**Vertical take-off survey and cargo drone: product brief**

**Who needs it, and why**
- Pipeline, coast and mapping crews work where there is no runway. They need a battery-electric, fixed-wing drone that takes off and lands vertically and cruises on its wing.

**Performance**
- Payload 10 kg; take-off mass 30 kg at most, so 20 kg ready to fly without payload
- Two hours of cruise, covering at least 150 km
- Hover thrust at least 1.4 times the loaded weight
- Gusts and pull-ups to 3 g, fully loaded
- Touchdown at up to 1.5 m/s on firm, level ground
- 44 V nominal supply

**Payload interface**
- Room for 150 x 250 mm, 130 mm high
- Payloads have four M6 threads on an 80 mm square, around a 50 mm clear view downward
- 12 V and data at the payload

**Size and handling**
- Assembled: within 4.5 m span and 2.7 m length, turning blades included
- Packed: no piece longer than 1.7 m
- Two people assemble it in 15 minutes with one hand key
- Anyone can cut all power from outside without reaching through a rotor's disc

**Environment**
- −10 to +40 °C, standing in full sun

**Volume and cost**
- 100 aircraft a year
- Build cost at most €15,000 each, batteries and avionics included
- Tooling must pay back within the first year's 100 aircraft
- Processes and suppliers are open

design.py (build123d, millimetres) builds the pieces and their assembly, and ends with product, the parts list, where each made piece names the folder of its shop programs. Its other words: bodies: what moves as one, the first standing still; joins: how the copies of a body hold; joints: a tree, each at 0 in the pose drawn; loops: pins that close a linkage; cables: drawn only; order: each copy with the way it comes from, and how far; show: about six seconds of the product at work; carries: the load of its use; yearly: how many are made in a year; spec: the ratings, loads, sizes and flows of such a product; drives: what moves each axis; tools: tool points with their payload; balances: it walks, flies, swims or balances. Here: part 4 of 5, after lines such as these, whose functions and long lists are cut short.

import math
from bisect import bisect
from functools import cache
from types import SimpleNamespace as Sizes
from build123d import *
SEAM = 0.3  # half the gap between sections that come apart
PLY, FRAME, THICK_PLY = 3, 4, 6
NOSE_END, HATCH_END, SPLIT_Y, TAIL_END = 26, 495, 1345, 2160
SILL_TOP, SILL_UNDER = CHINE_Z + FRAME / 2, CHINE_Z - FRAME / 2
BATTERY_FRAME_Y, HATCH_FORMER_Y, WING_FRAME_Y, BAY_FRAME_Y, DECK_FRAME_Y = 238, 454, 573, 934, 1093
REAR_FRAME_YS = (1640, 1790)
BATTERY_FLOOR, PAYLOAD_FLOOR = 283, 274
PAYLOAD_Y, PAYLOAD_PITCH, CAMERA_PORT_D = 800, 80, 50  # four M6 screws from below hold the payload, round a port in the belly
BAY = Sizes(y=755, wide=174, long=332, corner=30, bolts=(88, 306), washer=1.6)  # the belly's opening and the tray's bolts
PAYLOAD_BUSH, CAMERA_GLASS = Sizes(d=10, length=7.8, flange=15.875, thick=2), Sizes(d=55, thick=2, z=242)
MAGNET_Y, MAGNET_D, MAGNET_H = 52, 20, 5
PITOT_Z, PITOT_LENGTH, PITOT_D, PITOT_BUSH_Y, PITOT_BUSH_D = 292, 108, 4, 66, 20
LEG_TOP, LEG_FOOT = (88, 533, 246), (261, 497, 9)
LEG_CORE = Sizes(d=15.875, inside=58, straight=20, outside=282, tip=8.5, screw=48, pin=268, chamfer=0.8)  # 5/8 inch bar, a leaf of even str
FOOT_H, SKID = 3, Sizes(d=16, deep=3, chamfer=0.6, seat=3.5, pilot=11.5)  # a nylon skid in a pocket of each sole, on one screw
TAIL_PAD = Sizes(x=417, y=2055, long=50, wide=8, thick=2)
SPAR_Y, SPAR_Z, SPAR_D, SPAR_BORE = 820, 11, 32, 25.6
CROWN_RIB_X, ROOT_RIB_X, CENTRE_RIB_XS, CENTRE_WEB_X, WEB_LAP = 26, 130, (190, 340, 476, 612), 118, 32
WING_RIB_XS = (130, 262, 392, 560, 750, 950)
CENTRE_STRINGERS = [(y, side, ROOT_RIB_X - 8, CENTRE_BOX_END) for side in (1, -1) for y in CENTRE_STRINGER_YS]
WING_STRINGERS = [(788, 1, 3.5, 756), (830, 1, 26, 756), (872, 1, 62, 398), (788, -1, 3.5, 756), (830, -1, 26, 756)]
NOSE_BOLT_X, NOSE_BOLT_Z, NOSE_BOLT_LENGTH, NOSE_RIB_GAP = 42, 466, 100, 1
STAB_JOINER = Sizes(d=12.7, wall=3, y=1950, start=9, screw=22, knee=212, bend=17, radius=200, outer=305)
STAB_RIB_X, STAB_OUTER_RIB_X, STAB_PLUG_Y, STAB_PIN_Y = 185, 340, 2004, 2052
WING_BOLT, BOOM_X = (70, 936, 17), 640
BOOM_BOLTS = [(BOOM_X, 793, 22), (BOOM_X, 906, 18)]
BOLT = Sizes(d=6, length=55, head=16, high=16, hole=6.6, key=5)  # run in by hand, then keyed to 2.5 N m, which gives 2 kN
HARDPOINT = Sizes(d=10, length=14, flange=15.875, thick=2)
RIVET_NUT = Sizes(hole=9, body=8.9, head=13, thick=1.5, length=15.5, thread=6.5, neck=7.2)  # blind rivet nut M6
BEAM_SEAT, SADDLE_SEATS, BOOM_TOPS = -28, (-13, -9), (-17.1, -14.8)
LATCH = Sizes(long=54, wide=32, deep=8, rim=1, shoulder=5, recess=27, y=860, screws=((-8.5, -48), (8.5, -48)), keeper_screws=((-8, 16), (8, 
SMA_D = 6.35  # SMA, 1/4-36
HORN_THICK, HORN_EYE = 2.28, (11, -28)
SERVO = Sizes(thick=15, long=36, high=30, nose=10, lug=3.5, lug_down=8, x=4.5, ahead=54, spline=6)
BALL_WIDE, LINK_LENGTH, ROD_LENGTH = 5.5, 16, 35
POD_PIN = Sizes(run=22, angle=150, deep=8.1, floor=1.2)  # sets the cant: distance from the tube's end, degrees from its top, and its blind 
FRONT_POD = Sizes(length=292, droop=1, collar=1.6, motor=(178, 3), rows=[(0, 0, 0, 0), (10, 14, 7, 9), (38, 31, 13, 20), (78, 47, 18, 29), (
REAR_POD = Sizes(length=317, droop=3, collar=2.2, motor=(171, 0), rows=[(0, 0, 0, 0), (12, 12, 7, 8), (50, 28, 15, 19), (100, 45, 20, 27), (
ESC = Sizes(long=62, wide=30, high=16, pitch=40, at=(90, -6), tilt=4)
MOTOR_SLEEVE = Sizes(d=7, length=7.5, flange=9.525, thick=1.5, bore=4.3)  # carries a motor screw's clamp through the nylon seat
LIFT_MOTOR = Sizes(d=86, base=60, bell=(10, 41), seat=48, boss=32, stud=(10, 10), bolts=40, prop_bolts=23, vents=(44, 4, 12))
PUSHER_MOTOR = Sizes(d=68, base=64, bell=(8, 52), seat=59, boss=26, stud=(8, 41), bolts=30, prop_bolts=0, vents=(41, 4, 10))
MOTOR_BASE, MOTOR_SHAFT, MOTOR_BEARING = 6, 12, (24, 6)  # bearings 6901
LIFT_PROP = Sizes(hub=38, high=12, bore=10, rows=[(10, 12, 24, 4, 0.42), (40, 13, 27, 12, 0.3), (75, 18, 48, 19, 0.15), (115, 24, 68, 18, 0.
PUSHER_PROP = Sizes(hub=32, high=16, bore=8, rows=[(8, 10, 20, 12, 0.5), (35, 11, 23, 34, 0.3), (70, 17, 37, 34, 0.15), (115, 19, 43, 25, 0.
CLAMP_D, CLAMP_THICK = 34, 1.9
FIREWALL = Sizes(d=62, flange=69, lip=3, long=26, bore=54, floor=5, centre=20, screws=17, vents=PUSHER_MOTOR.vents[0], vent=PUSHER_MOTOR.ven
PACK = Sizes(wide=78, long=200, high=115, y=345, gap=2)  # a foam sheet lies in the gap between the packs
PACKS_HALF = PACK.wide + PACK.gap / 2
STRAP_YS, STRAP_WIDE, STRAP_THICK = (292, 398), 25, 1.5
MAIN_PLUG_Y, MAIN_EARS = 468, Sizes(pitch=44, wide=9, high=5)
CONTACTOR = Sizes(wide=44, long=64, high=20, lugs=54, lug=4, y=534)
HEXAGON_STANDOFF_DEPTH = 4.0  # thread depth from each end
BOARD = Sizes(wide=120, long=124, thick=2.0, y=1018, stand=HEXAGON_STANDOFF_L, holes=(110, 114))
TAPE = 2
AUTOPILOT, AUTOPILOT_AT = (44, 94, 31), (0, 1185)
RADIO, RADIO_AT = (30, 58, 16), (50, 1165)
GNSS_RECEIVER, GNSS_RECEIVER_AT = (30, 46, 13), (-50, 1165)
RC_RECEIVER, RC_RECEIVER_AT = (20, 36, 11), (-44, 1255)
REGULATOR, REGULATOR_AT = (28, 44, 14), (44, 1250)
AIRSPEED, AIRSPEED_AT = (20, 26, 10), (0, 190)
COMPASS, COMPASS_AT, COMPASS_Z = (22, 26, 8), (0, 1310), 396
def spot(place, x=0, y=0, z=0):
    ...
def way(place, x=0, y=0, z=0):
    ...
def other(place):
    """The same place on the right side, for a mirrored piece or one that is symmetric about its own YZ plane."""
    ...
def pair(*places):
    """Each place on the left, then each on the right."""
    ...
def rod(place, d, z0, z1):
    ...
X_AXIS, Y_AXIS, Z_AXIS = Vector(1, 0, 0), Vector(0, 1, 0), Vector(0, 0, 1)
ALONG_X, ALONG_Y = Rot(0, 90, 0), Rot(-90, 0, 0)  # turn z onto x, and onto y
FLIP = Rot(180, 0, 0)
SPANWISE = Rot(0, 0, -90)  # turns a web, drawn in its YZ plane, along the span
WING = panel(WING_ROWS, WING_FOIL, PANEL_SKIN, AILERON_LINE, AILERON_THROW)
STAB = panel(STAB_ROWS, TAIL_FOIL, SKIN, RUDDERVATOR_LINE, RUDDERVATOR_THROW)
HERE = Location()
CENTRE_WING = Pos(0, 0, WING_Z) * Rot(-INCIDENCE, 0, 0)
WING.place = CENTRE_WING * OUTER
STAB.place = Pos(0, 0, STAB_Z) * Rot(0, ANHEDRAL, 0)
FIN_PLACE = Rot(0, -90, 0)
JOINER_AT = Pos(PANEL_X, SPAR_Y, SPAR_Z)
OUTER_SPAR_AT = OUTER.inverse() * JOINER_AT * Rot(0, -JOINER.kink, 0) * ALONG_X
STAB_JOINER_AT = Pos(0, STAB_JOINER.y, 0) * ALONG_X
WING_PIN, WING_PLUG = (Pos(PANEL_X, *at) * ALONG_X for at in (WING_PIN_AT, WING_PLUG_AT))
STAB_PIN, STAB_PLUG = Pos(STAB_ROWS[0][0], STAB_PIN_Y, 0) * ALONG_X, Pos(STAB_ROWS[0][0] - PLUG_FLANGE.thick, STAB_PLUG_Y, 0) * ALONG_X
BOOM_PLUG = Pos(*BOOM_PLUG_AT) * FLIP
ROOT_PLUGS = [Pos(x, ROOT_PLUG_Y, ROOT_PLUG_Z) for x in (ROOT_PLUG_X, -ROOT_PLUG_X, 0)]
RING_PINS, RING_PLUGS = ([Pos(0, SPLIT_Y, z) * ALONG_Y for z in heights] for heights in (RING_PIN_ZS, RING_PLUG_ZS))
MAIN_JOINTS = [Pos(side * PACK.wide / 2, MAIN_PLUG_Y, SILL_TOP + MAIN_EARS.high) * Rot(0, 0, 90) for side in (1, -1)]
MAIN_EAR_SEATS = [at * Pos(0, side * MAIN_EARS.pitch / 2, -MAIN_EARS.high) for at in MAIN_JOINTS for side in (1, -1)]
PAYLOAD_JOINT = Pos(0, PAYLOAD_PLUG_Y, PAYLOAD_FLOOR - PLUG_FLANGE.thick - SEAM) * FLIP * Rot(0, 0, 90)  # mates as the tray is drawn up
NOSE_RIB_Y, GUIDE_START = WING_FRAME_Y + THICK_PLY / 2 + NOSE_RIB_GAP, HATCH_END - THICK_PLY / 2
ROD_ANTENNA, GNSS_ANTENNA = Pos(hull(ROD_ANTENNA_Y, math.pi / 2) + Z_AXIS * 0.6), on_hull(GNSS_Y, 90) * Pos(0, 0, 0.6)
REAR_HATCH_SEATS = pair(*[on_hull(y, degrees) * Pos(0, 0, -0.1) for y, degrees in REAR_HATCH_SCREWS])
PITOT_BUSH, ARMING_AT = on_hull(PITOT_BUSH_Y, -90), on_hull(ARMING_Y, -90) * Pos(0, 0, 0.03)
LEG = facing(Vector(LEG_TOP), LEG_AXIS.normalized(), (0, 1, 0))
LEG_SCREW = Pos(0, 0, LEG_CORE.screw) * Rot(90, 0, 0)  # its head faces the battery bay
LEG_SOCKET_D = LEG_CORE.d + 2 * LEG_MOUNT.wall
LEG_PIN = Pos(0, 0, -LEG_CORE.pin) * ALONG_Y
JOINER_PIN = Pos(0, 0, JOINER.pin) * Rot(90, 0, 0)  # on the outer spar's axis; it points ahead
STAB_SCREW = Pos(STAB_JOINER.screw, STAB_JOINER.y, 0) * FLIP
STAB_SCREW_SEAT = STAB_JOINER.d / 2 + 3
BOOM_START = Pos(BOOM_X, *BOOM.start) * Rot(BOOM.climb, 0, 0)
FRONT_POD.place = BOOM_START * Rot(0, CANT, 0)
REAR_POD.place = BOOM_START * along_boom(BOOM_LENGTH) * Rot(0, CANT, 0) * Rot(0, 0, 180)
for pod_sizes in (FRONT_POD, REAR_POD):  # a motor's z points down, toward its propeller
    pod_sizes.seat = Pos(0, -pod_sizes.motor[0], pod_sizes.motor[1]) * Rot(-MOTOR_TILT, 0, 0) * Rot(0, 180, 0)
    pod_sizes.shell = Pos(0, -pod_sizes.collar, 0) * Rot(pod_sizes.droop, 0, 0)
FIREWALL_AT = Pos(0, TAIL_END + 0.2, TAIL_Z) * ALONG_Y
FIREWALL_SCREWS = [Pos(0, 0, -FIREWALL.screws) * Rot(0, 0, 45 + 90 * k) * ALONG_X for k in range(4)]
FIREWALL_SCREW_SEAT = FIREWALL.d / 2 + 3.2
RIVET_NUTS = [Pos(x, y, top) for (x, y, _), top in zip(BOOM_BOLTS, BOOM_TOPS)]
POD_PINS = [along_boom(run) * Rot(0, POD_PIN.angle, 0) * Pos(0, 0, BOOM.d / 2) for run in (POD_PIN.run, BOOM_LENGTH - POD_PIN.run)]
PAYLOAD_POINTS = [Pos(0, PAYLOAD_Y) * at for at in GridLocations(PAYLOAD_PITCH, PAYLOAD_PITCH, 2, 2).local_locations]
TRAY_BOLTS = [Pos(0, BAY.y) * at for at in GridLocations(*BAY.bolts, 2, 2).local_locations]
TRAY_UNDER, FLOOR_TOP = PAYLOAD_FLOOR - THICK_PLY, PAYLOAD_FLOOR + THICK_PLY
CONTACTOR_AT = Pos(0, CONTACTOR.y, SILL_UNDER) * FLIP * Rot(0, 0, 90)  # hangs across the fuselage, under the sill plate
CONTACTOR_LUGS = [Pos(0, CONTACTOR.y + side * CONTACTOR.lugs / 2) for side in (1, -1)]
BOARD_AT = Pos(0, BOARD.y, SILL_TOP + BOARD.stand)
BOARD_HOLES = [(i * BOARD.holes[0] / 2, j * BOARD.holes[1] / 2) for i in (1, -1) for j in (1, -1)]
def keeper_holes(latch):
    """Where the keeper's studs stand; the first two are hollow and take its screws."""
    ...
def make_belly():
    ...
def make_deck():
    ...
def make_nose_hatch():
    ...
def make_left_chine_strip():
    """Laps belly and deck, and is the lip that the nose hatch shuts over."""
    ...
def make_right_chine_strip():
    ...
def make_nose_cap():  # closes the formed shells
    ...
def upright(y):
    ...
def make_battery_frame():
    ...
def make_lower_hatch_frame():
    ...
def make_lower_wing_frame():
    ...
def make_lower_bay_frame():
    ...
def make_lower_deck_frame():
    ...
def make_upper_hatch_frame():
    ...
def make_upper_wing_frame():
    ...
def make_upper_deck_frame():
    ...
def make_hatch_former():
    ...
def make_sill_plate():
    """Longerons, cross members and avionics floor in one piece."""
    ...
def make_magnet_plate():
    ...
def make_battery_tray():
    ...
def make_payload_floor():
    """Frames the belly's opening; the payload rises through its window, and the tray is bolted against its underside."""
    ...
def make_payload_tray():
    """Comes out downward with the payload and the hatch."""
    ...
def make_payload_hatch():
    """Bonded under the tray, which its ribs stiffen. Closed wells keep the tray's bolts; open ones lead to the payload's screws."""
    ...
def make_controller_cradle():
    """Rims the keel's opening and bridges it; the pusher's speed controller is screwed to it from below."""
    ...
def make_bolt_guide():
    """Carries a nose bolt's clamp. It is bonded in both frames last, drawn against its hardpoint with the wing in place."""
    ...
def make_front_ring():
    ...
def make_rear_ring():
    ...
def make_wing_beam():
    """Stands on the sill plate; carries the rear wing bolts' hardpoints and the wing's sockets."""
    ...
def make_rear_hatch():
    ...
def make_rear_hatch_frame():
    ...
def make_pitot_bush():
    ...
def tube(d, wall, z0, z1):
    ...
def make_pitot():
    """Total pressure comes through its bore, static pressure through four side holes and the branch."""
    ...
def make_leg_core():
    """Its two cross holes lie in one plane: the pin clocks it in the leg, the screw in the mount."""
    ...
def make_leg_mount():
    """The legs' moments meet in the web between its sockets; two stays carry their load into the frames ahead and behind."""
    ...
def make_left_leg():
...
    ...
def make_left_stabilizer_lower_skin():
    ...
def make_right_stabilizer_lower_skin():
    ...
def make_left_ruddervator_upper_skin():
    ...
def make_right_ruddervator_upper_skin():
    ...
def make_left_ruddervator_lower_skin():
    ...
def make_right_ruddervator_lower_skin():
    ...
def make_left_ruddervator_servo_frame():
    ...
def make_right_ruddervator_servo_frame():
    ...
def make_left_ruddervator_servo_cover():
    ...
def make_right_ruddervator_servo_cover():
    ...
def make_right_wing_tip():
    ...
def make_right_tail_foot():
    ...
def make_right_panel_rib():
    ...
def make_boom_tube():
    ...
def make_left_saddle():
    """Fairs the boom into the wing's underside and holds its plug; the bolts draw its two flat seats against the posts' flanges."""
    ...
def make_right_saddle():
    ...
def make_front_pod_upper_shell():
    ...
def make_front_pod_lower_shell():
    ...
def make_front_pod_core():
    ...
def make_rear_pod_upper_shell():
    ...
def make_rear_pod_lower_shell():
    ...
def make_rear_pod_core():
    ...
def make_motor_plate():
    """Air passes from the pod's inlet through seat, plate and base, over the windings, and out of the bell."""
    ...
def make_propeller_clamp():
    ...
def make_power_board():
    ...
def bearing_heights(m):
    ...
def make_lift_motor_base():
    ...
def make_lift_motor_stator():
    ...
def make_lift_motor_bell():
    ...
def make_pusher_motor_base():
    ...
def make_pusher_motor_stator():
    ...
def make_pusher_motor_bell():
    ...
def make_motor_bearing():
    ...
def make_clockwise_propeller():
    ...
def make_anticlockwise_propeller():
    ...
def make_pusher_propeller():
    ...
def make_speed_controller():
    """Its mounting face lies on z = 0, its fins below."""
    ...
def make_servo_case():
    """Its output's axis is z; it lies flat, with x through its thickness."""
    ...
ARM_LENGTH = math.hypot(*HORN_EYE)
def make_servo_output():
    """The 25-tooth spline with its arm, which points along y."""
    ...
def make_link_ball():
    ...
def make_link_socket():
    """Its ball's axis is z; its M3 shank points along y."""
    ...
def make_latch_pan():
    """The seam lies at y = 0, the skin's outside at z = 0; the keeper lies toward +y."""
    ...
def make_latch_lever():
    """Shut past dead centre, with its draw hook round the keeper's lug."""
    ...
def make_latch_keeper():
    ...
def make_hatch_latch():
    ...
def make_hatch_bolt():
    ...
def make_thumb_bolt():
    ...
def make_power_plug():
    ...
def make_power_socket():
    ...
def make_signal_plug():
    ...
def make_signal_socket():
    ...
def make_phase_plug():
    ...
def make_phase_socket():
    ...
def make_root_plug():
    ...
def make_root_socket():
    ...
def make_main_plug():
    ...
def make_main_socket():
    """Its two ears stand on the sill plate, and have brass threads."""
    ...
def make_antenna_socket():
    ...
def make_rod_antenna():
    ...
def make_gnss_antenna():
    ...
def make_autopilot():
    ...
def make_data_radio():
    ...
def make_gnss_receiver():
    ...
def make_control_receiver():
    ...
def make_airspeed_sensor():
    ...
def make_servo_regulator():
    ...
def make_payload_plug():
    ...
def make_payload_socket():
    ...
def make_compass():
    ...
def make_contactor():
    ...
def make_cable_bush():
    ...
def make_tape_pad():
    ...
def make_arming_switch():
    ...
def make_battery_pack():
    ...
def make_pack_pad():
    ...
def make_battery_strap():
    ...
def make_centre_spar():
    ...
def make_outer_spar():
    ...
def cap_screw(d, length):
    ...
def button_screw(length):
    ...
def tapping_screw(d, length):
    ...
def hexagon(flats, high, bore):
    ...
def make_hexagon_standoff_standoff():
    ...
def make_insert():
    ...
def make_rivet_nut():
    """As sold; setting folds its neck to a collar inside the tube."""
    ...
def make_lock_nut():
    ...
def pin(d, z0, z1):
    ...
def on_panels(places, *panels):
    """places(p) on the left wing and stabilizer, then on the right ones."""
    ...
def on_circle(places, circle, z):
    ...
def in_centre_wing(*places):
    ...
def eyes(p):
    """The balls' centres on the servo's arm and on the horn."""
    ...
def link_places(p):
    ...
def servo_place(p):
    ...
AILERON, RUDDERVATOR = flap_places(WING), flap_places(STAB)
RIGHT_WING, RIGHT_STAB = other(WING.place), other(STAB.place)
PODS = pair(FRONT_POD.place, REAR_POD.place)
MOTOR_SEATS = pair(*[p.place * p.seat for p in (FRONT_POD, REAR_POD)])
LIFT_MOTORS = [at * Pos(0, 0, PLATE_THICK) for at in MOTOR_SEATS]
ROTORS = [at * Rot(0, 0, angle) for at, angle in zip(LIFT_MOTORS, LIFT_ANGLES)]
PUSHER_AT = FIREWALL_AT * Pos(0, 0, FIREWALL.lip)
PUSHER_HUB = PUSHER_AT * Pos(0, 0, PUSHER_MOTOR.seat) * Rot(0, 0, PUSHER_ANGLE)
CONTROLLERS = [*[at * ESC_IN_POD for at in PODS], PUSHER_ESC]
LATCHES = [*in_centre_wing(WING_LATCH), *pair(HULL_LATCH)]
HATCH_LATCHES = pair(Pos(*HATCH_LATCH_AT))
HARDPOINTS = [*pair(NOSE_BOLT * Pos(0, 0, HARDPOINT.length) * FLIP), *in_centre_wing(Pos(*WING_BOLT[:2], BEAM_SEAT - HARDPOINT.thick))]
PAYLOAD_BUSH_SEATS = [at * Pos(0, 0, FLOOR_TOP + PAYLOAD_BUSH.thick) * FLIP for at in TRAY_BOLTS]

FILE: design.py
PAYLOAD_SLEEVE_SEATS = [at * Pos(0, 0, TRAY_UNDER - PAYLOAD_BUSH.thick) for at in PAYLOAD_POINTS]
BOOM_POSTS = [in_centre_wing(Pos(x, y, foot)) for (x, y, _), foot in zip(BOOM_BOLTS, SADDLE_SEATS)]
CABLE_BUSHES = [PUSHER_AT * Rot(0, 0, 90 * phase) * Pos(0, -FIREWALL.vents / 2, -FIREWALL.floor) for phase in (-1, 0, 1)]
TRAY_BOLT_SEATS = [at * Pos(0, 0, TRAY_UNDER) * FLIP for at in TRAY_BOLTS]
BOLT_GUIDES = pair(Pos(NOSE_BOLT_X, GUIDE_START, NOSE_BOLT_Z) * ALONG_Y)
THUMB_BOLTS = in_centre_wing(*[Pos(*at) for at in (WING_BOLT, *BOOM_BOLTS)])
POWER_JOINTS = [CENTRE_WING * ROOT_PLUGS[0], CENTRE_WING * ROOT_PLUGS[1], *in_centre_wing(BOOM_PLUG)]
SIGNAL_JOINTS = [*pair(CENTRE_WING * WING_PLUG, STAB.place * STAB_PLUG), RING_PLUGS[1]]
ROOT_JOINT, PHASE_JOINT = CENTRE_WING * ROOT_PLUGS[2], RING_PLUGS[0]
BOARD_POSTS = [Pos(x, BOARD.y + y, SILL_TOP) for x, y in BOARD_HOLES]
TAPED = [*[(*at, SILL_TOP) for at in ((AUTOPILOT_AT[0], AUTOPILOT_AT[1] - 28), (AUTOPILOT_AT[0], AUTOPILOT_AT[1] + 28), RADIO_AT, GNSS_RECEIVER_AT, RC_RECEIVER_AT, AIRSPEED_AT, REGULATOR_AT)],
         (*COMPASS_AT, COMPASS_Z)]
PACKS = pair(Pos(PACKS_HALF - PACK.wide / 2, PACK.y, BATTERY_FLOOR))
STAB_JOINERS = pair(STAB.place * STAB_JOINER_AT)
WING_JOINERS = [CENTRE_WING * JOINER_AT, other(CENTRE_WING * JOINER_AT) * Rot(0, 0, 180)]
LEG_SCREWS = pair(LEG * LEG_SCREW * Pos(0, 0, LEG_SOCKET_D / 2 - 1))
FEET = pair(Pos(*LEG_FOOT[:2]))
STAB_SCREWS = pair(STAB.place * STAB_SCREW * Pos(0, 0, STAB_SCREW_SEAT))
RIM_SCREWS = [FIREWALL_AT * at * Pos(0, 0, FIREWALL_SCREW_SEAT) for at in FIREWALL_SCREWS]
LUG_SCREWS, COVER_SCREWS = on_panels(lug_seats), on_panels(cover_seats)
PAN_SCREWS = [latch * Pos(x, y, 1 - LATCH.deep) for latch in LATCHES for x, y in LATCH.screws]
KEEPER_SCREWS = [at * Pos(0, 0, 2) for latch in LATCHES for at in keeper_holes(latch)[:2]]
INSERTS = [*[at * Pos(0, 0, -2 - LATCH.stud_deep) for at in KEEPER_SCREWS], *[at * Pos(0, 0, -1) for at in PAN_SCREWS]]
MOTOR_SLEEVES = on_circle(MOTOR_SEATS, LIFT_MOTOR.bolts, -MOTOR_SLEEVE.length)
POD_PIN_SEATS = pair(*[BOOM_START * at * Pos(0, 0, -POD_PIN.deep) for at in POD_PINS])
JOINER_PIN_SEATS, LEG_PIN_SEATS = pair(WING.place * OUTER_SPAR_AT * JOINER_PIN * Pos(0, 0, 7)), pair(LEG * LEG_PIN * Pos(0, 0, -10))
CENTRE_RUNS, WING_RUNS = ([pair(place * Pos(0, y) * SPANWISE) for y, *_ in rows] for place, rows in ((CENTRE_WING, CENTRE_STRINGERS), (WING.place, WING_STRINGERS)))

if __name__ == "__main__":
    bearing, short_screw = make_motor_bearing(), tapping_screw(2.9, 9.5)
    assembly = Compound(children=[
        HERE * make_belly(),  # Belly-1
        HERE * make_deck(),  # Deck-1
        HERE * make_nose_hatch(),  # Nose hatch-1
        HERE * make_nose_cap(),  # Nose cap-1
        HERE * make_left_chine_strip(),  # Left chine strip-1
        HERE * make_right_chine_strip(),  # Right chine strip-1
        upright(BATTERY_FRAME_Y) * make_battery_frame(),  # Battery frame-1
        upright(HATCH_END) * make_lower_hatch_frame(),  # Lower hatch frame-1
        upright(WING_FRAME_Y) * make_lower_wing_frame(),  # Lower wing frame-1
        upright(BAY_FRAME_Y) * make_lower_bay_frame(),  # Lower bay frame-1
        upright(DECK_FRAME_Y) * make_lower_deck_frame(),  # Lower deck frame-1
        upright(HATCH_END) * make_upper_hatch_frame(),  # Upper hatch frame-1
        upright(WING_FRAME_Y) * make_upper_wing_frame(),  # Upper wing frame-1
        upright(DECK_FRAME_Y) * make_upper_deck_frame(),  # Upper deck frame-1
        upright(HATCH_FORMER_Y) * make_hatch_former(),  # Hatch former-1
        Pos(0, 0, SILL_UNDER) * make_sill_plate(),  # Sill plate-1
        Pos(0, 0, SILL_TOP + 0.3) * make_magnet_plate(),  # Magnet plate-1
        *[Pos(0, MAGNET_Y, z) * rod(HERE, MAGNET_D, 0, MAGNET_H) for z in (SILL_TOP - MAGNET_H, SILL_TOP)],  # Magnet
        Pos(0, 0, BATTERY_FLOOR - FRAME) * make_battery_tray(),  # Battery tray-1
        Pos(0, 0, PAYLOAD_FLOOR) * make_payload_floor(),  # Payload floor-1
        Pos(0, 0, TRAY_UNDER) * make_payload_tray(),  # Payload tray-1
        *[at * make_payload_bush() for at in PAYLOAD_BUSH_SEATS],  # Payload bush
        *[at * make_payload_sleeve() for at in PAYLOAD_SLEEVE_SEATS],  # Payload sleeve
        *[at * tube(12, 2.8, 0, BAY.washer) for at in TRAY_BOLT_SEATS],  # Tray washer
        *[at * Pos(0, 0, BAY.washer) * cap_screw(6, 16) for at in TRAY_BOLT_SEATS],  # Tray bolt
        HERE * make_payload_hatch(),  # Payload hatch-1
        Pos(0, PAYLOAD_Y, CAMERA_GLASS.z) * rod(HERE, CAMERA_GLASS.d, 0, CAMERA_GLASS.thick),  # Camera glass-1
        HERE * make_controller_cradle(),  # Controller cradle-1
        *[at * make_bolt_guide() for at in BOLT_GUIDES],  # Bolt guide
        HERE * make_front_ring(),  # Front ring-1
        HERE * make_wing_beam(),  # Wing beam-1
        HERE * make_rear_hatch(),  # Rear hatch-1
        HERE * make_rear_hatch_frame(),  # Rear hatch frame-1
        *[at * short_screw for at in REAR_HATCH_SEATS],  # Hatch screw
        *[at * make_hatch_latch() for at in HATCH_LATCHES],  # Hatch latch
        *[at * make_hatch_bolt() for at in HATCH_LATCHES],  # Hatch bolt
        HERE * make_pitot_bush(),  # Pitot bush-1
        Pos(0, 0, PITOT_Z) * ALONG_Y * make_pitot(),  # Pitot tube-1
        HERE * make_leg_mount(),  # Leg mount-1
        LEG * make_left_leg(),  # Left leg-1
        other(LEG) * make_right_leg(),  # Right leg-1
        *[at * make_leg_core() for at in pair(LEG)],  # Leg core
        *[at * pin(3, 0, 20) for at in LEG_PIN_SEATS],  # Leg pin
        *[at * cap_screw(4, 16) for at in LEG_SCREWS],  # Leg screw
        *[at * make_foot() for at in FEET],  # Foot
        *[at * Pos(0, 0, SKID.seat) * FLIP * short_screw for at in FEET],  # Foot screw

        BOARD_AT * make_power_board(),  # Power board-1
        *[at * make_hexagon_standoff_standoff() for at in BOARD_POSTS],  # Standoff
        *[at * Pos(0, 0, -FRAME) * FLIP * button_screw(8) for at in BOARD_POSTS],  # Standoff screw
        *[at * Pos(0, 0, BOARD.stand + BOARD.thick) * button_screw(5) for at in BOARD_POSTS],  # Board screw
        *[Pos(*at) * make_tape_pad() for at in TAPED],  # Tape pad
        Pos(*AUTOPILOT_AT, SILL_TOP + TAPE) * make_autopilot(),  # Autopilot-1
        Pos(*RADIO_AT, SILL_TOP + TAPE) * make_data_radio(),  # Data radio-1
        Pos(*GNSS_RECEIVER_AT, SILL_TOP + TAPE) * make_gnss_receiver(),  # Satellite receiver-1
        Pos(*RC_RECEIVER_AT, SILL_TOP + TAPE) * make_control_receiver(),  # Control receiver-1
        Pos(*AIRSPEED_AT, SILL_TOP + TAPE) * make_airspeed_sensor(),  # Airspeed sensor-1
        Pos(*REGULATOR_AT, SILL_TOP + TAPE) * make_servo_regulator(),  # Servo regulator-1
        Pos(*COMPASS_AT, COMPASS_Z + TAPE) * make_compass(),  # Compass-1
        PAYLOAD_JOINT * make_payload_socket(),  # Payload socket-1
        PAYLOAD_JOINT * make_payload_plug(),  # Payload plug-1
        CONTACTOR_AT * make_contactor(),  # Contactor-1
        *[at * Pos(0, 0, SILL_TOP) * button_screw(8) for at in CONTACTOR_LUGS],  # Contactor screw
        ARMING_AT * make_arming_switch(),  # Arming switch-1
        *[at * make_battery_pack() for at in PACKS],  # Battery pack
        Pos(0, PACK.y, BATTERY_FLOOR + PACK.high / 2) * make_pack_pad(),  # Pack pad-1
        *[Pos(0, y, BATTERY_FLOOR) * make_battery_strap() for y in STRAP_YS],  # Battery strap
        *[at * make_main_socket() for at in MAIN_JOINTS],  # Main socket
        *[at * Pos(0, 0, -FRAME) * FLIP * button_screw(8) for at in MAIN_EAR_SEATS],  # Socket screw
        *[at * make_main_plug() for at in MAIN_JOINTS],  # Main plug
        *[at * make_power_socket() for at in POWER_JOINTS],  # Power socket
        *[at * make_power_plug() for at in POWER_JOINTS],  # Power plug
        *[at * make_signal_socket() for at in SIGNAL_JOINTS],  # Signal socket
        *[at * make_signal_plug() for at in SIGNAL_JOINTS],  # Signal plug
        ROOT_JOINT * make_root_socket(),  # Root socket-1
        ROOT_JOINT * make_root_plug(),  # Root plug-1
        PHASE_JOINT * make_phase_socket(),  # Phase socket-1
        PHASE_JOINT * make_phase_plug(),  # Phase plug-1

        HERE * make_left_rear_shell(),  # Left rear shell-1
        HERE * make_right_rear_shell(),  # Right rear shell-1
        HERE * make_rear_ring(),  # Rear ring-1
        upright(REAR_FRAME_YS[0]) * make_rear_frame_1(),  # First rear frame-1
        upright(REAR_FRAME_YS[1]) * make_rear_frame_2(),  # Second rear frame-1
        HERE * make_keel_strip_1(),  # Keel strip A-1
        HERE * make_keel_strip_2(),  # Keel strip B-1
        HERE * make_keel_strip_3(),  # Keel strip C-1
        HERE * make_keel_strip_4(),  # Keel strip D-1
        HERE * make_spine_strip_1(),  # Spine strip A-1
        HERE * make_spine_strip_2(),  # Spine strip B-1
        FIN_PLACE * make_fin_strip(),  # Fin strip-1
        HERE * make_tail_frame(),  # Tail frame-1
        HERE * make_tail_ring(),  # Tail ring-1
        FIREWALL_AT * make_firewall(),  # Firewall-1
        *[at * make_cable_bush() for at in CABLE_BUSHES],  # Cable bush
        *[at * button_screw(8) for at in RIM_SCREWS],  # Firewall screw
        STAB.place * make_left_tail_root(),  # Left tail root-1
        RIGHT_STAB * make_right_tail_root(),  # Right tail root-1
        PUSHER_AT * make_pusher_motor_base(),  # Pusher motor base-1
        PUSHER_AT * make_pusher_motor_stator(),  # Pusher motor stator-1
        PUSHER_AT * make_pusher_motor_bell(),  # Pusher motor bell-1
        *[PUSHER_AT * Pos(0, 0, z) * bearing for z in bearing_heights(PUSHER_MOTOR)],  # Pusher motor bearing
        *[at * FLIP * cap_screw(4, 10) for at in on_circle([PUSHER_AT], PUSHER_MOTOR.bolts, -FIREWALL.floor)],  # Pusher motor screw
        PUSHER_HUB * make_pusher_propeller(),  # Pusher propeller-1
        PUSHER_HUB * Pos(0, 0, PUSHER_PROP.high) * tube(16, 3.8, 0, 1.6),  # Propeller washer-1
        PUSHER_HUB * Pos(0, 0, PUSHER_PROP.high + 1.6) * make_lock_nut(),  # Propeller nut-1

        CENTRE_WING * make_centre_upper_skin(),  # Centre upper skin-1
        CENTRE_WING * make_left_centre_lower_skin(),  # Left centre lower skin-1
        CENTRE_WING * make_right_centre_lower_skin(),  # Right centre lower skin-1
        CENTRE_WING * Pos(0, SPAR_Y, SPAR_Z) * ALONG_X * make_centre_spar(),  # Centre spar-1
        *[at * make_crown_rib() for at in in_centre_wing(Pos(CROWN_RIB_X, 0, 0))],  # Crown rib
        CENTRE_WING * make_spar_block(),  # Spar block-1
        *[at * make_root_rib() for at in in_centre_wing(Pos(ROOT_RIB_X, 0, 0))],  # Root rib
        *[at * make_centre_rib_1() for at in in_centre_wing(Pos(CENTRE_RIB_XS[0], 0, 0))],  # Centre rib A
        *[at * make_centre_rib_2() for at in in_centre_wing(Pos(CENTRE_RIB_XS[1], 0, 0))],  # Centre rib B
        *[at * make_centre_rib_3() for at in in_centre_wing(Pos(CENTRE_RIB_XS[2], 0, 0))],  # Centre rib C
        *[at * make_centre_rib_4() for at in in_centre_wing(Pos(CENTRE_RIB_XS[3], 0, 0))],  # Centre rib D
        *[at * make_centre_web() for at in in_centre_wing(Pos(CENTRE_WEB_X, WING_BOLT[1]) * SPANWISE)],  # Centre web
        *[at * make_centre_stringer_1() for at in CENTRE_RUNS[0]],  # Centre stringer A
        *[at * make_centre_stringer_2() for at in CENTRE_RUNS[1]],  # Centre stringer B
        *[at * make_centre_stringer_3() for at in CENTRE_RUNS[2]],  # Centre stringer C
        *[at * make_centre_stringer_4() for at in CENTRE_RUNS[3]],  # Centre stringer D
        *[at * make_centre_stringer_5() for at in CENTRE_RUNS[4]],  # Centre stringer E
        *[at * make_centre_stringer_6() for at in CENTRE_RUNS[5]],  # Centre stringer F
        *[at * make_centre_stringer_7() for at in CENTRE_RUNS[6]],  # Centre stringer G
        *[at * make_centre_stringer_8() for at in CENTRE_RUNS[7]],  # Centre stringer H
        CENTRE_WING * make_left_inner_nose_strip(),  # Left inner nose strip-1
        CENTRE_WING * make_right_inner_nose_strip(),  # Right inner nose strip-1
        CENTRE_WING * make_left_outer_nose_strip(),  # Left outer nose strip-1
        CENTRE_WING * make_right_outer_nose_strip(),  # Right outer nose strip-1
        HERE * make_nose_rib(),  # Nose rib-1
        CENTRE_WING * make_rear_beam(),  # Rear beam-1
        *[at * FLIP * make_wing_post() for at in in_centre_wing(Pos(*WING_BOLT))],  # Wing post
        CENTRE_WING * make_left_boom_rib(),  # Left boom rib-1
        CENTRE_WING * make_right_boom_rib(),  # Right boom rib-1
        *[at * make_front_boom_post() for at in BOOM_POSTS[0]],  # Front boom post
        *[at * make_rear_boom_post() for at in BOOM_POSTS[1]],  # Rear boom post
        HERE * make_antenna_boss(),  # Antenna boss-1
        *[at * make_antenna_socket() for at in (ROD_ANTENNA, GNSS_ANTENNA)],  # Antenna socket
        ROD_ANTENNA * make_rod_antenna(),  # Rod antenna-1
        GNSS_ANTENNA * make_gnss_antenna(),  # Satellite antenna-1
        *[at * make_hardpoint() for at in HARDPOINTS],  # Hardpoint
        *[at * make_thumb_bolt() for at in THUMB_BOLTS],  # Thumb bolt
        *[at * FLIP * cap_screw(6, NOSE_BOLT_LENGTH) for at in BOLT_GUIDES],  # Nose bolt
        *[at * make_latch_pan() for at in LATCHES],  # Latch pan
        *[at * make_latch_lever() for at in LATCHES],  # Latch lever

        *[at * make_latch_keeper() for at in LATCHES],  # Latch keeper
        *[at * make_insert() for at in INSERTS],  # Insert
        *[at * button_screw(6) for at in PAN_SCREWS],  # Latch screw
        *[at * button_screw(12) for at in KEEPER_SCREWS],  # Keeper screw
        *[at * Pos(0, 0, -16) * pin(8, 0, 35) for at in (*in_centre_wing(WING_PIN), *RING_PINS)],  # Locating pin

        WING.place * make_left_wing_upper_skin(),  # Left wing upper skin-1
        RIGHT_WING * make_right_wing_upper_skin(),  # Right wing upper skin-1
        WING.place * make_left_wing_lower_skin(),  # Left wing lower skin-1
        RIGHT_WING * make_right_wing_lower_skin(),  # Right wing lower skin-1
        WING.place * make_left_wing_tip(),  # Left wing tip-1
        RIGHT_WING * make_right_wing_tip(),  # Right wing tip-1
        WING.place * make_left_panel_rib(),  # Left panel rib-1
        RIGHT_WING * make_right_panel_rib(),  # Right panel rib-1
        *[at * make_wing_joiner() for at in WING_JOINERS],  # Wing joiner
        *[at * pin(3, 0, 8) for at in JOINER_PIN_SEATS],  # Joiner pin
        *[at * make_outer_spar() for at in pair(WING.place * OUTER_SPAR_AT)],  # Outer spar
        *[at * make_spar_bush() for at in pair(WING.place * OUTER_SPAR_AT)],  # Spar bush
        *[at * make_wing_rib_1() for at in pair(WING.place * Pos(WING_RIB_XS[0], 0, 0))],  # Wing rib A
        *[at * make_wing_rib_2() for at in pair(WING.place * Pos(WING_RIB_XS[1], 0, 0))],  # Wing rib B
        *[at * make_wing_rib_3() for at in pair(WING.place * Pos(WING_RIB_XS[2], 0, 0))],  # Wing rib C
        *[at * make_wing_rib_4() for at in pair(WING.place * Pos(WING_RIB_XS[3], 0, 0))],  # Wing rib D
        *[at * make_wing_rib_5() for at in pair(WING.place * Pos(WING_RIB_XS[4], 0, 0))],  # Wing rib E
        *[at * make_wing_rib_6() for at in pair(WING.place * Pos(WING_RIB_XS[5], 0, 0))],  # Wing rib F
        *[at * make_wing_rear_web() for at in AILERON.web],  # Wing rear web
        *[at * make_wing_stringer_1() for at in WING_RUNS[0]],  # Wing stringer A
        *[at * make_wing_stringer_2() for at in WING_RUNS[1]],  # Wing stringer B
        *[at * make_wing_stringer_3() for at in WING_RUNS[2]],  # Wing stringer C
        *[at * make_wing_stringer_4() for at in WING_RUNS[3]],  # Wing stringer D
        *[at * make_wing_stringer_5() for at in WING_RUNS[4]],  # Wing stringer E
        WING.place * WING_NOSE * make_left_wing_nose_strip(),  # Left wing nose strip-1
        other(WING.place * WING_NOSE) * make_right_wing_nose_strip(),  # Right wing nose strip-1
        *[at * make_aileron_hinge() for at in AILERON.strip],  # Aileron hinge
        AILERON.skin[0] * make_left_aileron_upper_skin(),  # Left aileron upper skin-1
        AILERON.skin[1] * make_right_aileron_upper_skin(),  # Right aileron upper skin-1
        AILERON.skin[0] * make_left_aileron_lower_skin(),  # Left aileron lower skin-1
        AILERON.skin[1] * make_right_aileron_lower_skin(),  # Right aileron lower skin-1
        *[at * make_aileron_spar() for at in AILERON.spar],  # Aileron spar
        *[at * make_aileron_rib() for at in AILERON.rib],  # Aileron rib
        *[at * make_aileron_horn() for at in AILERON.horn],  # Aileron horn
        AILERON.skin[0] * make_left_aileron_horn_block(),  # Left aileron horn block-1
        AILERON.skin[1] * make_right_aileron_horn_block(),  # Right aileron horn block-1
        WING.place * make_left_aileron_servo_frame(),  # Left aileron servo frame-1
        RIGHT_WING * make_right_aileron_servo_frame(),  # Right aileron servo frame-1
        WING.place * make_left_aileron_servo_cover(),  # Left aileron servo cover-1
        RIGHT_WING * make_right_aileron_servo_cover(),  # Right aileron servo cover-1

        STAB.place * make_left_stabilizer_upper_skin(),  # Left stabilizer upper skin-1
        RIGHT_STAB * make_right_stabilizer_upper_skin(),  # Right stabilizer upper skin-1
        STAB.place * make_left_stabilizer_lower_skin(),  # Left stabilizer lower skin-1
        RIGHT_STAB * make_right_stabilizer_lower_skin(),  # Right stabilizer lower skin-1
        STAB.place * make_left_tail_foot(),  # Left tail foot-1
        RIGHT_STAB * make_right_tail_foot(),  # Right tail foot-1
        *[at * make_tail_pad() for at in pair(Pos(TAIL_PAD.x, TAIL_PAD.y, 0))],  # Tail pad
        *[at * make_stabilizer_joiner() for at in STAB_JOINERS],  # Stabilizer joiner
        *[at * button_screw(8) for at in STAB_SCREWS],  # Stabilizer screw
        *[at * Pos(0, 0, -12) * pin(4, 0, 20) for at in pair(STAB.place * STAB_PIN)],  # Stabilizer pin
        *[at * make_stabilizer_root_rib() for at in pair(STAB.place * Pos(STAB.root + THICK_PLY / 2, 0, 0))],  # Stabilizer root rib
        *[at * make_stabilizer_rib() for at in pair(STAB.place * Pos(STAB_RIB_X, 0, 0))],  # Stabilizer rib
        *[at * make_stabilizer_outer_rib() for at in pair(STAB.place * Pos(STAB_OUTER_RIB_X, 0, 0))],  # Stabilizer outer rib
        *[at * make_stabilizer_rear_web() for at in RUDDERVATOR.web],  # Stabilizer rear web
        *[at * make_stabilizer_nose_strip() for at in (STAB.place, RIGHT_STAB * Rot(0, 180, 0))],  # Stabilizer nose strip
        *[at * make_ruddervator_hinge() for at in RUDDERVATOR.strip],  # Ruddervator hinge
        RUDDERVATOR.skin[0] * make_left_ruddervator_upper_skin(),  # Left ruddervator upper skin-1
        RUDDERVATOR.skin[1] * make_right_ruddervator_upper_skin(),  # Right ruddervator upper skin-1
        RUDDERVATOR.skin[0] * make_left_ruddervator_lower_skin(),  # Left ruddervator lower skin-1
        RUDDERVATOR.skin[1] * make_right_ruddervator_lower_skin(),  # Right ruddervator lower skin-1
        *[at * make_ruddervator_spar() for at in RUDDERVATOR.spar],  # Ruddervator spar
        *[at * make_ruddervator_rib() for at in RUDDERVATOR.rib],  # Ruddervator rib
        *[at * make_ruddervator_horn() for at in RUDDERVATOR.horn],  # Ruddervator horn
        RUDDERVATOR.skin[0] * make_left_ruddervator_horn_block(),  # Left ruddervator horn block-1
        RUDDERVATOR.skin[1] * make_right_ruddervator_horn_block(),  # Right ruddervator horn block-1
        STAB.place * make_left_ruddervator_servo_frame(),  # Left ruddervator servo frame-1
        RIGHT_STAB * make_right_ruddervator_servo_frame(),  # Right ruddervator servo frame-1
        STAB.place * make_left_ruddervator_servo_cover(),  # Left ruddervator servo cover-1
        RIGHT_STAB * make_right_ruddervator_servo_cover(),  # Right ruddervator servo cover-1

        *[at * make_servo_case() for at in on_panels(lambda p: [servo_place(p)])],  # Servo case
        *[at * make_servo_output() for at in on_panels(lambda p: [servo_place(p) * Rot(0, 0, math.degrees(math.atan2(-HORN_EYE[1], HORN_EYE[0])))])],  # Servo output
        *[at * tapping_screw(2.2, 6.5) for at in LUG_SCREWS],  # Servo screw
        *[at * tapping_screw(2.2, 6.5) for at in COVER_SCREWS],  # Cover screw
        *[at * make_link_ball() for at in on_panels(eyes)],  # Link ball
        *[at * make_link_socket() for at in on_panels(link_places)],  # Link socket
        *[at * Pos(0, 0, BALL_WIDE / 2) * cap_screw(2, 8) for at in on_panels(eyes)],  # Link screw
        *[at * Pos(0, LINK_LENGTH) * ALONG_Y * hexagon(5.5, 2.4, 3) for at in on_panels(link_places)],  # Pushrod nut
        *[at * rod(HERE, 3, -ROD_LENGTH, 0) for at in on_panels(lambda p: [link_places(p)[0] * Pos(0, (math.hypot(SERVO.ahead, p.drop) + ROD_LENGTH) / 2) * ALONG_Y])],  # Pushrod

        *[at * make_boom_tube() for at in pair(BOOM_START)],  # Boom tube
        *[at * make_rivet_nut() for at in in_centre_wing(*RIVET_NUTS)],  # Rivet nut
        *[at * pin(3, 0, 8) for at in POD_PIN_SEATS],  # Pod pin
        CENTRE_WING * make_left_saddle(),  # Left saddle-1
        CENTRE_WING * make_right_saddle(),  # Right saddle-1
        *[at * make_front_pod_core() for at in PODS[::2]],  # Front pod core
        *[at * FRONT_POD.shell * make_front_pod_upper_shell() for at in PODS[::2]],  # Front pod upper shell
        *[at * FRONT_POD.shell * make_front_pod_lower_shell() for at in PODS[::2]],  # Front pod lower shell
        *[at * make_rear_pod_core() for at in PODS[1::2]],  # Rear pod core
        *[at * REAR_POD.shell * make_rear_pod_upper_shell() for at in PODS[1::2]],  # Rear pod upper shell
        *[at * REAR_POD.shell * make_rear_pod_lower_shell() for at in PODS[1::2]],  # Rear pod lower shell
        *[at * make_motor_plate() for at in MOTOR_SEATS],  # Motor plate
        *[at * make_lift_motor_base() for at in LIFT_MOTORS],  # Lift motor base
        *[at * make_lift_motor_stator() for at in LIFT_MOTORS],  # Lift motor stator
        *[at * make_lift_motor_bell() for at in ROTORS],  # Lift motor bell
        *[at * Pos(0, 0, z) * bearing for at in LIFT_MOTORS for z in bearing_heights(LIFT_MOTOR)],  # Lift motor bearing
        *[at * make_motor_sleeve() for at in MOTOR_SLEEVES],  # Motor sleeve
        *[at * FLIP * cap_screw(4, 16) for at in MOTOR_SLEEVES],  # Lift motor screw
        *[at * Pos(0, 0, LIFT_MOTOR.seat) * make_clockwise_propeller() for at in ROTORS[::3]],  # Clockwise propeller
        *[at * Pos(0, 0, LIFT_MOTOR.seat) * make_anticlockwise_propeller() for at in ROTORS[1:3]],  # Anticlockwise propeller
        *[at * Pos(0, 0, LIFT_MOTOR.seat + LIFT_PROP.high) * make_propeller_clamp() for at in ROTORS],  # Propeller clamp
        *[at * cap_screw(3, 20) for at in on_circle(ROTORS, LIFT_MOTOR.prop_bolts, LIFT_MOTOR.seat + LIFT_PROP.high + CLAMP_THICK)],  # Propeller screw
        *[at * make_speed_controller() for at in CONTROLLERS],  # Speed controller
        *[at * Pos(0, side * ESC.pitch / 2, -13) * FLIP * tapping_screw(2.9, 19) for at in CONTROLLERS for side in (1, -1)],  # Controller screw
    ])


# ---------------------------------------------------------------- the product

SIDES = ("Left", "Right")
SURFACES = [(side, surface, p) for side in SIDES for surface, p in (("aileron", WING), ("ruddervator", STAB))]
ROTOR_NAMES = ("front left", "rear left", "front right", "rear right")
PROPELLERS = ("Clockwise propeller-1", "Anticlockwise propeller-1", "Anticlockwise propeller-2", "Clockwise propeller-2")
POD_PARTS = [[f"{end} pod {part}-{n}" for part in ("core", "upper shell", "lower shell")] for n in (1, 2) for end in ("Front", "Rear")]
WING_RIBS, CENTRE_RIBS = [f"Wing rib {letter}" for letter in "ABCDEF"], ["Root rib", *[f"Centre rib {letter}" for letter in "ABCD"]]
WING_STIFFENERS, CENTRE_STIFFENERS = ([f"{part} stringer {letter}" for letter in letters] for part, letters in (("Wing", "ABCDE"), ("Centre", "ABCDEFGH")))
TAIL_STRIPS = [*[f"Keel strip {letter}" for letter in "ABCD"], "Spine strip A", "Spine strip B", "Fin strip"]
UP, DOWN, AFT, AHEAD, LEFT = (0, 0, 1), (0, 0, -1), (0, 1, 0), (0, -1, 0), (1, 0, 0)


def xyz(vector):
    return [round(value, 4) + 0 for value in Vector(vector)]


def axis(place):
    return xyz(way(place, z=1))


def copies(piece, count, batch=0):
    """The names of one batch of count copies."""
    return [f"{piece}-{batch * count + k + 1}" for k in range(count)]


def handed(*names):
    return [f"{side} {name}" for name in names for side in SIDES]


def made(material, finish, *names, **words):
    return {name: {"folder": name.lower().replace(" ", "_"), "material": material, "finish": finish, **words} for name in names}


def unit(sold_as, parts, threads={}):
    """A bought unit; parts gives each one's material, finish and grams."""
    return {name: {"bought": sold_as, "material": material, "finish": finish, "grams": grams, **({"threads": threads[name]} if name in threads else {})} for name, (material, finish, grams) in parts.items()}


def thread(d, pitch, start, end, male=False):
    return {"male": male, "d": d, "pitch": pitch, "from": xyz(start), "to": xyz(end)}


def cross_threads(d, pitch, sizes, across, bore=0):
    middle = Z_AXIS * sizes.screw
    spans = [(sizes.d / 2, bore / 2), (-bore / 2, -sizes.d / 2)] if bore else [(sizes.d / 2, -sizes.d / 2)]
    return [thread(d, pitch, middle + across * start, middle + across * end) for start, end in spans]


def bolt_circle(d, pitch, circle, z0, z1):
    return [thread(d, pitch, spot(at, z=z0), spot(at, z=z1)) for at in on_circle([HERE], circle, 0)]


WHITE, DARK, RED, BLACK = "white paint", "#1d1f23 paint", "#c4283c paint", "black plastic"
ALUMINIUM, STRONG_ALUMINIUM, STAINLESS = "aluminium 6061-T6", "aluminium 7075-T6", "stainless steel 304"
SMA_PITCH = 25.4 / 36
PIECES = {
    **made("ABS", WHITE, "Belly", "Deck", "Nose hatch", "Centre upper skin", *handed("rear shell", "centre lower skin"),
           *handed(*[f"{part} {face} skin" for part in ("wing", "aileron", "stabilizer", "ruddervator") for face in ("upper", "lower")])),
    **made("PC", WHITE, *[f"{end} pod {face} shell" for end in ("Front", "Rear") for face in ("upper", "lower")]),
    **made("ABS", "white plastic", *handed("wing nose strip", "chine strip"), *CENTRE_RIBS, *CENTRE_STIFFENERS, "Centre web", *WING_RIBS, *WING_STIFFENERS,
           "Wing rear web", "Aileron spar", "Aileron rib", "Stabilizer rear web", "Ruddervator spar", "Ruddervator rib"),
    **made("plywood", "birch", "Battery frame", "Lower hatch frame", "Lower wing frame", "Lower bay frame", "Lower deck frame", "Upper hatch frame", "Upper wing frame", "Upper deck frame",
           "Hatch former", "Sill plate", "Magnet plate", "Battery tray", "Payload floor", "Payload tray", "First rear frame", "Second rear frame", "Crown rib",
           "Stabilizer root rib", "Stabilizer rib", "Stabilizer outer rib"),
    **made("PA12", WHITE, "Nose cap", "Rear hatch", "Payload hatch", "Pitot bush", "Front pod core", "Rear pod core", *handed("leg", "tail root", "tail foot", "wing tip", "saddle", "aileron servo cover", "ruddervator servo cover")),
    **made("PA12", "white plastic", "Front ring", "Rear ring", "Wing beam", "Rear hatch frame", "Leg mount", "Foot", "Tail frame", "Tail ring", "Nose rib", "Rear beam", "Antenna boss", "Controller cradle", "Spar block", "Spar bush",
           *TAIL_STRIPS, "Stabilizer nose strip", *handed("boom rib", "panel rib", "inner nose strip", "outer nose strip"),
           *handed(*[f"{surface} {part}" for surface in ("aileron", "ruddervator") for part in ("servo frame", "horn block")])),
    **made(ALUMINIUM, WHITE, "Boom tube", "Aileron horn", "Ruddervator horn"),
    **made(ALUMINIUM, "aluminium", "Motor sleeve", "Payload sleeve", "Bolt guide", "Wing post", "Front boom post", "Rear boom post"),
    **made("phenolic laminate", "#6b4226 plastic", "Motor plate"),
    **made(STRONG_ALUMINIUM, "aluminium", "Wing joiner"),
    **made(STRONG_ALUMINIUM, "aluminium", "Stabilizer joiner", threads=cross_threads(3, 0.5, STAB_JOINER, X_AXIS, STAB_JOINER.d - 2 * STAB_JOINER.wall)),
    **made(ALUMINIUM, DARK, "Propeller clamp"),
    **made(ALUMINIUM, DARK, "Firewall", threads=[thread(3, 0.5, spot(at, z=FIREWALL.d / 2), spot(at, z=FIREWALL.bore / 2)) for at in FIREWALL_SCREWS]),
    **made(ALUMINIUM, "aluminium", "Hardpoint", threads=[thread(BOLT.d, 1, (0, 0, 0), (0, 0, HARDPOINT.length))]),
    **made(ALUMINIUM, "aluminium", "Payload bush", threads=[thread(BOLT.d, 1, (0, 0, 0), (0, 0, PAYLOAD_BUSH.length))]),
    **made(STRONG_ALUMINIUM, "aluminium", "Leg core", threads=cross_threads(4, 0.7, LEG_CORE, -Y_AXIS)),
    **made("fabric", "#d8c26a fabric", "Aileron hinge", "Ruddervator hinge"),  # aramid tape
    **made("rubber", "black rubber", "Tail pad"),
    **made("FR4", "green", "Power board"),
    **unit("brushless outrunner motor 86 x 41, 150 rpm/V, 44 V 2.6 kW, open base",
           {"Lift motor base": (ALUMINIUM, DARK, 55), "Lift motor stator": ("copper", "copper", 235), "Lift motor bell": (ALUMINIUM, DARK, 170), "Lift motor bearing": ("bearing steel 100Cr6", "steel", 10)},
           {"Lift motor base": bolt_circle(4, 0.7, LIFT_MOTOR.bolts, 0, MOTOR_BASE), "Lift motor bell": bolt_circle(3, 0.5, LIFT_MOTOR.prop_bolts, LIFT_MOTOR.seat, LIFT_MOTOR.seat - 8)}),
    **unit("brushless outrunner motor 68 x 52, 190 rpm/V, 44 V 2.6 kW, leads with bullet plugs",
           {"Pusher motor base": (ALUMINIUM, DARK, 60), "Pusher motor stator": ("copper", "copper", 270), "Pusher motor bell": (ALUMINIUM, DARK, 190), "Pusher motor bearing": ("bearing steel 100Cr6", "steel", 10)},
           {"Pusher motor base": bolt_circle(4, 0.7, PUSHER_MOTOR.bolts, 0, MOTOR_BASE),
            "Pusher motor bell": [thread(8, 1.25, (0, 0, PUSHER_MOTOR.seat + PUSHER_MOTOR.stud[1]), (0, 0, PUSHER_MOTOR.seat + 12), True)]}),
    **unit("carbon propeller 29 x 9.5 inch, clockwise", {"Clockwise propeller": ("carbon fibre", "#30353a plastic", 105)}),
    **unit("carbon propeller 29 x 9.5 inch, anticlockwise", {"Anticlockwise propeller": ("carbon fibre", "#30353a plastic", 105)}),
    **unit("carbon propeller 20 x 13 inch, pusher", {"Pusher propeller": ("carbon fibre", "#24272b plastic", 75)}),
    **unit("brushless speed controller 12S 80 A, 100 A peak, with heat sink, current telemetry and plug-in leads", {"Speed controller": (ALUMINIUM, DARK, 75)}),
    **unit("digital wing servo 36 x 15 x 30, 7.4 V, 2 N m, with arm and plug-in lead", {"Servo case": (ALUMINIUM, RED, 36), "Servo output": (ALUMINIUM, "aluminium", 4)},
           {"Servo output": [thread(2, 0.4, (0, ARM_LENGTH, SERVO.x - HORN_THICK), (0, ARM_LENGTH, SERVO.x))]}),
    **unit("ball link M3 with M2 ball", {"Link socket": ("PA6", BLACK, 0.6), "Link ball": ("brass C360", "brass", 0.4)}, {"Link socket": [thread(3, 0.5, (0, LINK_LENGTH, 0), (0, 8, 0))]}),
    **unit("flush over-centre draw latch 54 x 32, 2 kN, with adjustable hook and keeper", {"Latch pan": (STAINLESS, "stainless steel", 20), "Latch lever": (STAINLESS, "stainless steel", 12), "Latch keeper": (STAINLESS, "stainless steel", 5)}),
    **unit("sprung hatch latch 8 x 44, with slide pin", {"Hatch latch": (ALUMINIUM, "aluminium", 4), "Hatch bolt": (STAINLESS, "blackened steel", 4)}),
    **unit("knurled aluminium thumb screw M6 x 55, with hexagon socket and nylon locking patch", {"Thumb bolt": (STRONG_ALUMINIUM, RED, 12)}, {"Thumb bolt": [thread(BOLT.d, 1, (0, 0, -BOLT.length), (0, 0, -25), True)]}),
    **unit("blind rivet nut M6, flat head, sheet 0.5-3, steel", {"Rivet nut": ("zinc steel", "zinc steel", 4.28)},
           {"Rivet nut": [thread(BOLT.d, 1, *[(0, 0, RIVET_NUT.thick - RIVET_NUT.length + z) for z in (RIVET_NUT.thread, 0)])]}),
    **unit("carbon tube 32 x 25.6, roll-wrapped at 0 and 45 degrees", {"Centre spar": ("carbon fibre", BLACK, 600)}),
    **unit("carbon tube 20 x 17, roll-wrapped", {"Outer spar": ("carbon fibre", BLACK, 110)}),
    **unit("lithium battery pack 6S 22 V 36 Ah, 10 C, with protection board, fuse, thermistor and balance socket", {"Battery pack": ("PVC", "#3a3f4a plastic", 3400)}),
    **unit("hook-and-loop strap 25 x 650", {"Battery strap": ("fabric", "black fabric", 15)}),
    **unit("self-adhesive foam sheet 180 x 90 x 2", {"Pack pad": ("foam", "grey foam", 3)}),
    **unit("keyed anti-spark battery socket, two 8 mm poles, 150 A, 300 A peak, for a panel", {"Main socket": ("PA6", "yellow plastic", 27)},
           {"Main socket": [thread(3, 0.5, *[(0, side * MAIN_EARS.pitch / 2, -z) for z in (MAIN_EARS.high, SEAM)]) for side in (1, -1)]}),
    **unit("keyed anti-spark battery plug, two 8 mm poles, 150 A, 300 A peak", {"Main plug": ("PA6", "yellow plastic", 24)}),
    **unit("solid-state battery contactor 60 V, 200 A, 400 A peak, with precharge and switch input", {"Contactor": (ALUMINIUM, DARK, 100)},
           {"Contactor": [thread(3, 0.5, *[(side * CONTACTOR.lugs / 2, 0, z) for z in (0, CONTACTOR.lug)]) for side in (1, -1)]}),
    **unit("flanged keyed blind-mate socket, two 7 mm poles 120 A, 220 A peak, and four signal pins", {"Power socket": ("PA6", BLACK, 18)}),
    **unit("flanged keyed blind-mate plug, two 7 mm poles 120 A, 220 A peak, and four signal pins, floating", {"Power plug": ("PA6", BLACK, 18)}),
    **unit("flanged keyed blind-mate socket, three 6 mm poles 100 A, 150 A peak", {"Phase socket": ("PA6", BLACK, 17)}),
    **unit("flanged keyed blind-mate plug, three 6 mm poles 100 A, 150 A peak, floating", {"Phase plug": ("PA6", BLACK, 17)}),
    **unit("flanged keyed blind-mate socket, five pins 5 A and two coaxial", {"Root socket": ("PA6", BLACK, 6)}),
    **unit("flanged keyed blind-mate plug, five pins 5 A and two coaxial, floating", {"Root plug": ("PA6", BLACK, 6)}),
    **unit("flanged keyed blind-mate socket, four pins 5 A", {"Signal socket": ("PA6", BLACK, 2)}),
    **unit("flanged keyed blind-mate plug, four pins 5 A, floating", {"Signal plug": ("PA6", BLACK, 2)}),
    **unit("autopilot 5 V 3 W, with inertial units and barometer", {"Autopilot": ("ABS", "orange plastic", 75)}),
    **unit("remote compass 5 V", {"Compass": ("ABS", BLACK, 6)}),
    **unit("data radio 12 V 1 W", {"Data radio": (ALUMINIUM, DARK, 35)}),
    **unit("dual-band satellite receiver 5 V", {"Satellite receiver": ("ABS", BLACK, 25)}),
    **unit("radio control receiver 5 V", {"Control receiver": ("ABS", BLACK, 10)}),
    **unit("airspeed and static pressure sensor 5 V, two hose barbs", {"Airspeed sensor": ("ABS", BLACK, 6)}),
    **unit("pitot-static probe 4 x 108, two hose barbs", {"Pitot tube": ("brass C260", "nickel", 7)}),
    **unit("optical window 55 x 2", {"Camera glass": ("glass", "clear", 12)}),
    **unit("step-down regulator 12S to 7.4 V 12 A, with input fuse", {"Servo regulator": (ALUMINIUM, DARK, 35)}),
    **unit("flanged keyed blind-mate socket, two pins 3 A and ten signal pins", {"Payload socket": ("PA6", BLACK, 7)}),
    **unit("flanged keyed blind-mate plug, two pins 3 A and ten signal pins, floating", {"Payload plug": ("PA6", BLACK, 7)}),
    **unit("rubber cable bush for a 10 mm hole", {"Cable bush": ("rubber", "black rubber", 0.3)}),
    **unit("latching push switch 12 mm, 60 V 0.5 A", {"Arming switch": ("ABS", "white plastic", 6)}),
    **unit("self-adhesive damping pad 18 x 24 x 2", {"Tape pad": ("foam", "grey foam", 0.5)}),
    **unit("SMA bulkhead socket", {"Antenna socket": ("brass C360", "gold", 5)}, {"Antenna socket": [thread(SMA_D, SMA_PITCH, (0, 0, 6), (0, 0, 0), True)]}),
    **unit("rod antenna 900 MHz, SMA", {"Rod antenna": ("ABS", BLACK, 22)}, {"Rod antenna": [thread(SMA_D, SMA_PITCH, (0, 0, 0), (0, 0, 7))]}),
    **unit("satellite antenna 44 mm, SMA", {"Satellite antenna": ("ABS", BLACK, 24)}, {"Satellite antenna": [thread(SMA_D, SMA_PITCH, (0, 0, 0), (0, 0, 7))]}),
    **unit("hexagon standoff M3 x 8, female-female, 5.5 across flats, brass", {"Standoff": ("brass", "brass", 1.41)}, {"Standoff": [thread(3, 0.5, (0, 0, z), (0, 0, HEXAGON_STANDOFF_DEPTH)) for z in (0, BOARD.stand)]}),
    **{name: {"bought": size} for name, size in {
        "Magnet": "MAGNET 20x5", "Locating pin": "ISO2338 8x35", "Stabilizer pin": "ISO2338 4x20", "Leg pin": "ISO2338 3x20", "Joiner pin": "ISO2338 3x8", "Pod pin": "ISO2338 3x8", "Insert": "INSERT M3x6",
        "Pushrod": "ROD M3x35", "Pushrod nut": "ISO4032 M3", "Propeller washer": "ISO7089 M8", "Propeller nut": "ISO7040 M8",
        "Leg screw": "ISO4762 M4x16", "Nose bolt": "ISO4762 M6x100", "Tray bolt": "ISO4762 M6x16", "Tray washer": "ISO7089 M6", "Pusher motor screw": "ISO4762 M4x10", "Propeller screw": "ISO4762 M3x20", "Link screw": "ISO4762 M2x8",
        "Standoff screw": "ISO7380 M3x8", "Socket screw": "ISO7380 M3x8", "Contactor screw": "ISO7380 M3x8", "Board screw": "ISO7380 M3x5", "Firewall screw": "ISO7380 M3x8", "Stabilizer screw": "ISO7380 M3x8", "Latch screw": "ISO7380 M3x6", "Keeper screw": "ISO7380 M3x12",
        "Hatch screw": "TAPPING 2.9x9.5", "Foot screw": "TAPPING 2.9x9.5", "Controller screw": "TAPPING 2.9x19", "Servo screw": "TAPPING 2.2x6.5", "Cover screw": "TAPPING 2.2x6.5"}.items()},
    "Lift motor screw": {"bought": "ISO4762 M4x16", "finish": "blackened steel"},
}


def bond(first, *others):
    return [[first, second, "glue"] for second in others]


def singles(*names):
    return [f"{name}-1" for name in names]


LOWER_FRAMES = singles("Battery frame", "Lower hatch frame", "Lower wing frame", "Lower bay frame", "Lower deck frame")
CHINE_STRIPS = singles(*handed("chine strip"))
UPPER_FRAMES = singles("Upper hatch frame", "Upper wing frame", "Upper deck frame")
TAIL_FITTINGS = singles("Rear ring", "First rear frame", "Second rear frame", "Tail frame", "Tail ring")
AVIONICS = singles("Autopilot", "Autopilot", "Data radio", "Satellite receiver", "Control receiver", "Airspeed sensor", "Servo regulator", "Compass")
TAPE_PADS, TRAY_SLEEVES, FLOOR_BUSHES = copies("Tape pad", len(TAPED)), copies("Payload sleeve", 4), copies("Payload bush", 4)
LATCH_SEATS = singles(*handed("boom rib"), "Front ring", "Front ring", *handed("panel rib"), "Rear ring", "Rear ring")  # of the keepers, then of the pans
# Bonds are epoxy, but methacrylate between pieces of ABS, and elastic polyurethane along the plywood sill and floor. Pads are self-adhesive. The plugs float more than the pins and spigots that locate the sections have play.
JOINS = [
    *bond("Belly-1", *LOWER_FRAMES, *singles("Nose cap", "Pitot bush", "Arming switch", "Leg mount", "Payload floor", "Controller cradle", "Front ring", "Deck")),
    *[join for strip in CHINE_STRIPS for join in bond(strip, "Belly-1", "Deck-1", "Sill plate-1")],
    *bond("Deck-1", *UPPER_FRAMES, *singles("Wing beam", "Front ring", "Rear hatch frame")),
    *bond("Sill plate-1", *LOWER_FRAMES, *UPPER_FRAMES, *singles("Wing beam", "Magnet"), *TAPE_PADS[:-1]),
    *[join for pad, box in zip(TAPE_PADS, AVIONICS) for join in bond(pad, box)],
    *bond("Battery tray-1", *LOWER_FRAMES[:2]), *bond("Payload floor-1", *LOWER_FRAMES[2:4], *FLOOR_BUSHES, "Payload socket-1"), *bond("Leg mount-1", *LOWER_FRAMES[1:3]), *bond("Pitot bush-1", "Pitot tube-1"),
    *bond("Payload tray-1", *TRAY_SLEEVES, "Payload hatch-1"), *bond("Payload hatch-1", "Camera glass-1", "Payload plug-1"), *bond("Battery pack-1", "Pack pad-1"),
    *bond("Nose hatch-1", "Hatch former-1", "Magnet plate-1"), *bond("Magnet plate-1", "Magnet-2"), ["Magnet-1", "Magnet-2", "magnet"], *bond("Upper hatch frame-1", *copies("Hatch latch", 2), *copies("Bolt guide", 2)),
    *bond("Upper wing frame-1", *copies("Bolt guide", 2)),
    *bond("Wing beam-1", "Hardpoint-3", "Hardpoint-4", "Power socket-1", "Power socket-2", "Root socket-1"), *bond("Front ring-1", "Phase socket-1", "Signal socket-5", TAPE_PADS[-1]),
    *bond("Rear ring-1", "Phase plug-1", "Signal plug-5", "Locating pin-3", "Locating pin-4"), *bond("Left rear shell-1", "Right rear shell-1"), *bond("Firewall-1", *copies("Cable bush", 3)),
    *bond("Centre upper skin-1", "Nose rib-1", "Rear beam-1", "Antenna boss-1"), *bond("Nose rib-1", "Hardpoint-1", "Hardpoint-2", "Antenna socket-1"), *bond("Antenna boss-1", "Antenna socket-2"),
    *bond("Rear beam-1", *copies("Wing post", 2), "Power plug-1", "Power plug-2", "Root plug-1"), *bond("Spar block-1", "Centre spar-1", *copies("Crown rib", 2)),
    *[[insert, seat, "press"] for k, seat in enumerate(LATCH_SEATS) for insert in copies("Insert", 2, k)],
    *[[f"Main plug-{n}", f"Main socket-{n}", "press"] for n in (1, 2)],  # its sprung contacts grip it, and it pulls out by hand
    *[[strap, held, "tie"] for strap in copies("Battery strap", 2) for held in ("Battery tray-1", *copies("Battery pack", 2))],  # pulled tight and closed by hook and loop
]
BODIES, JOINTS, LOOPS, DRIVES = {"airframe": ["Belly-1"]}, [], [], []
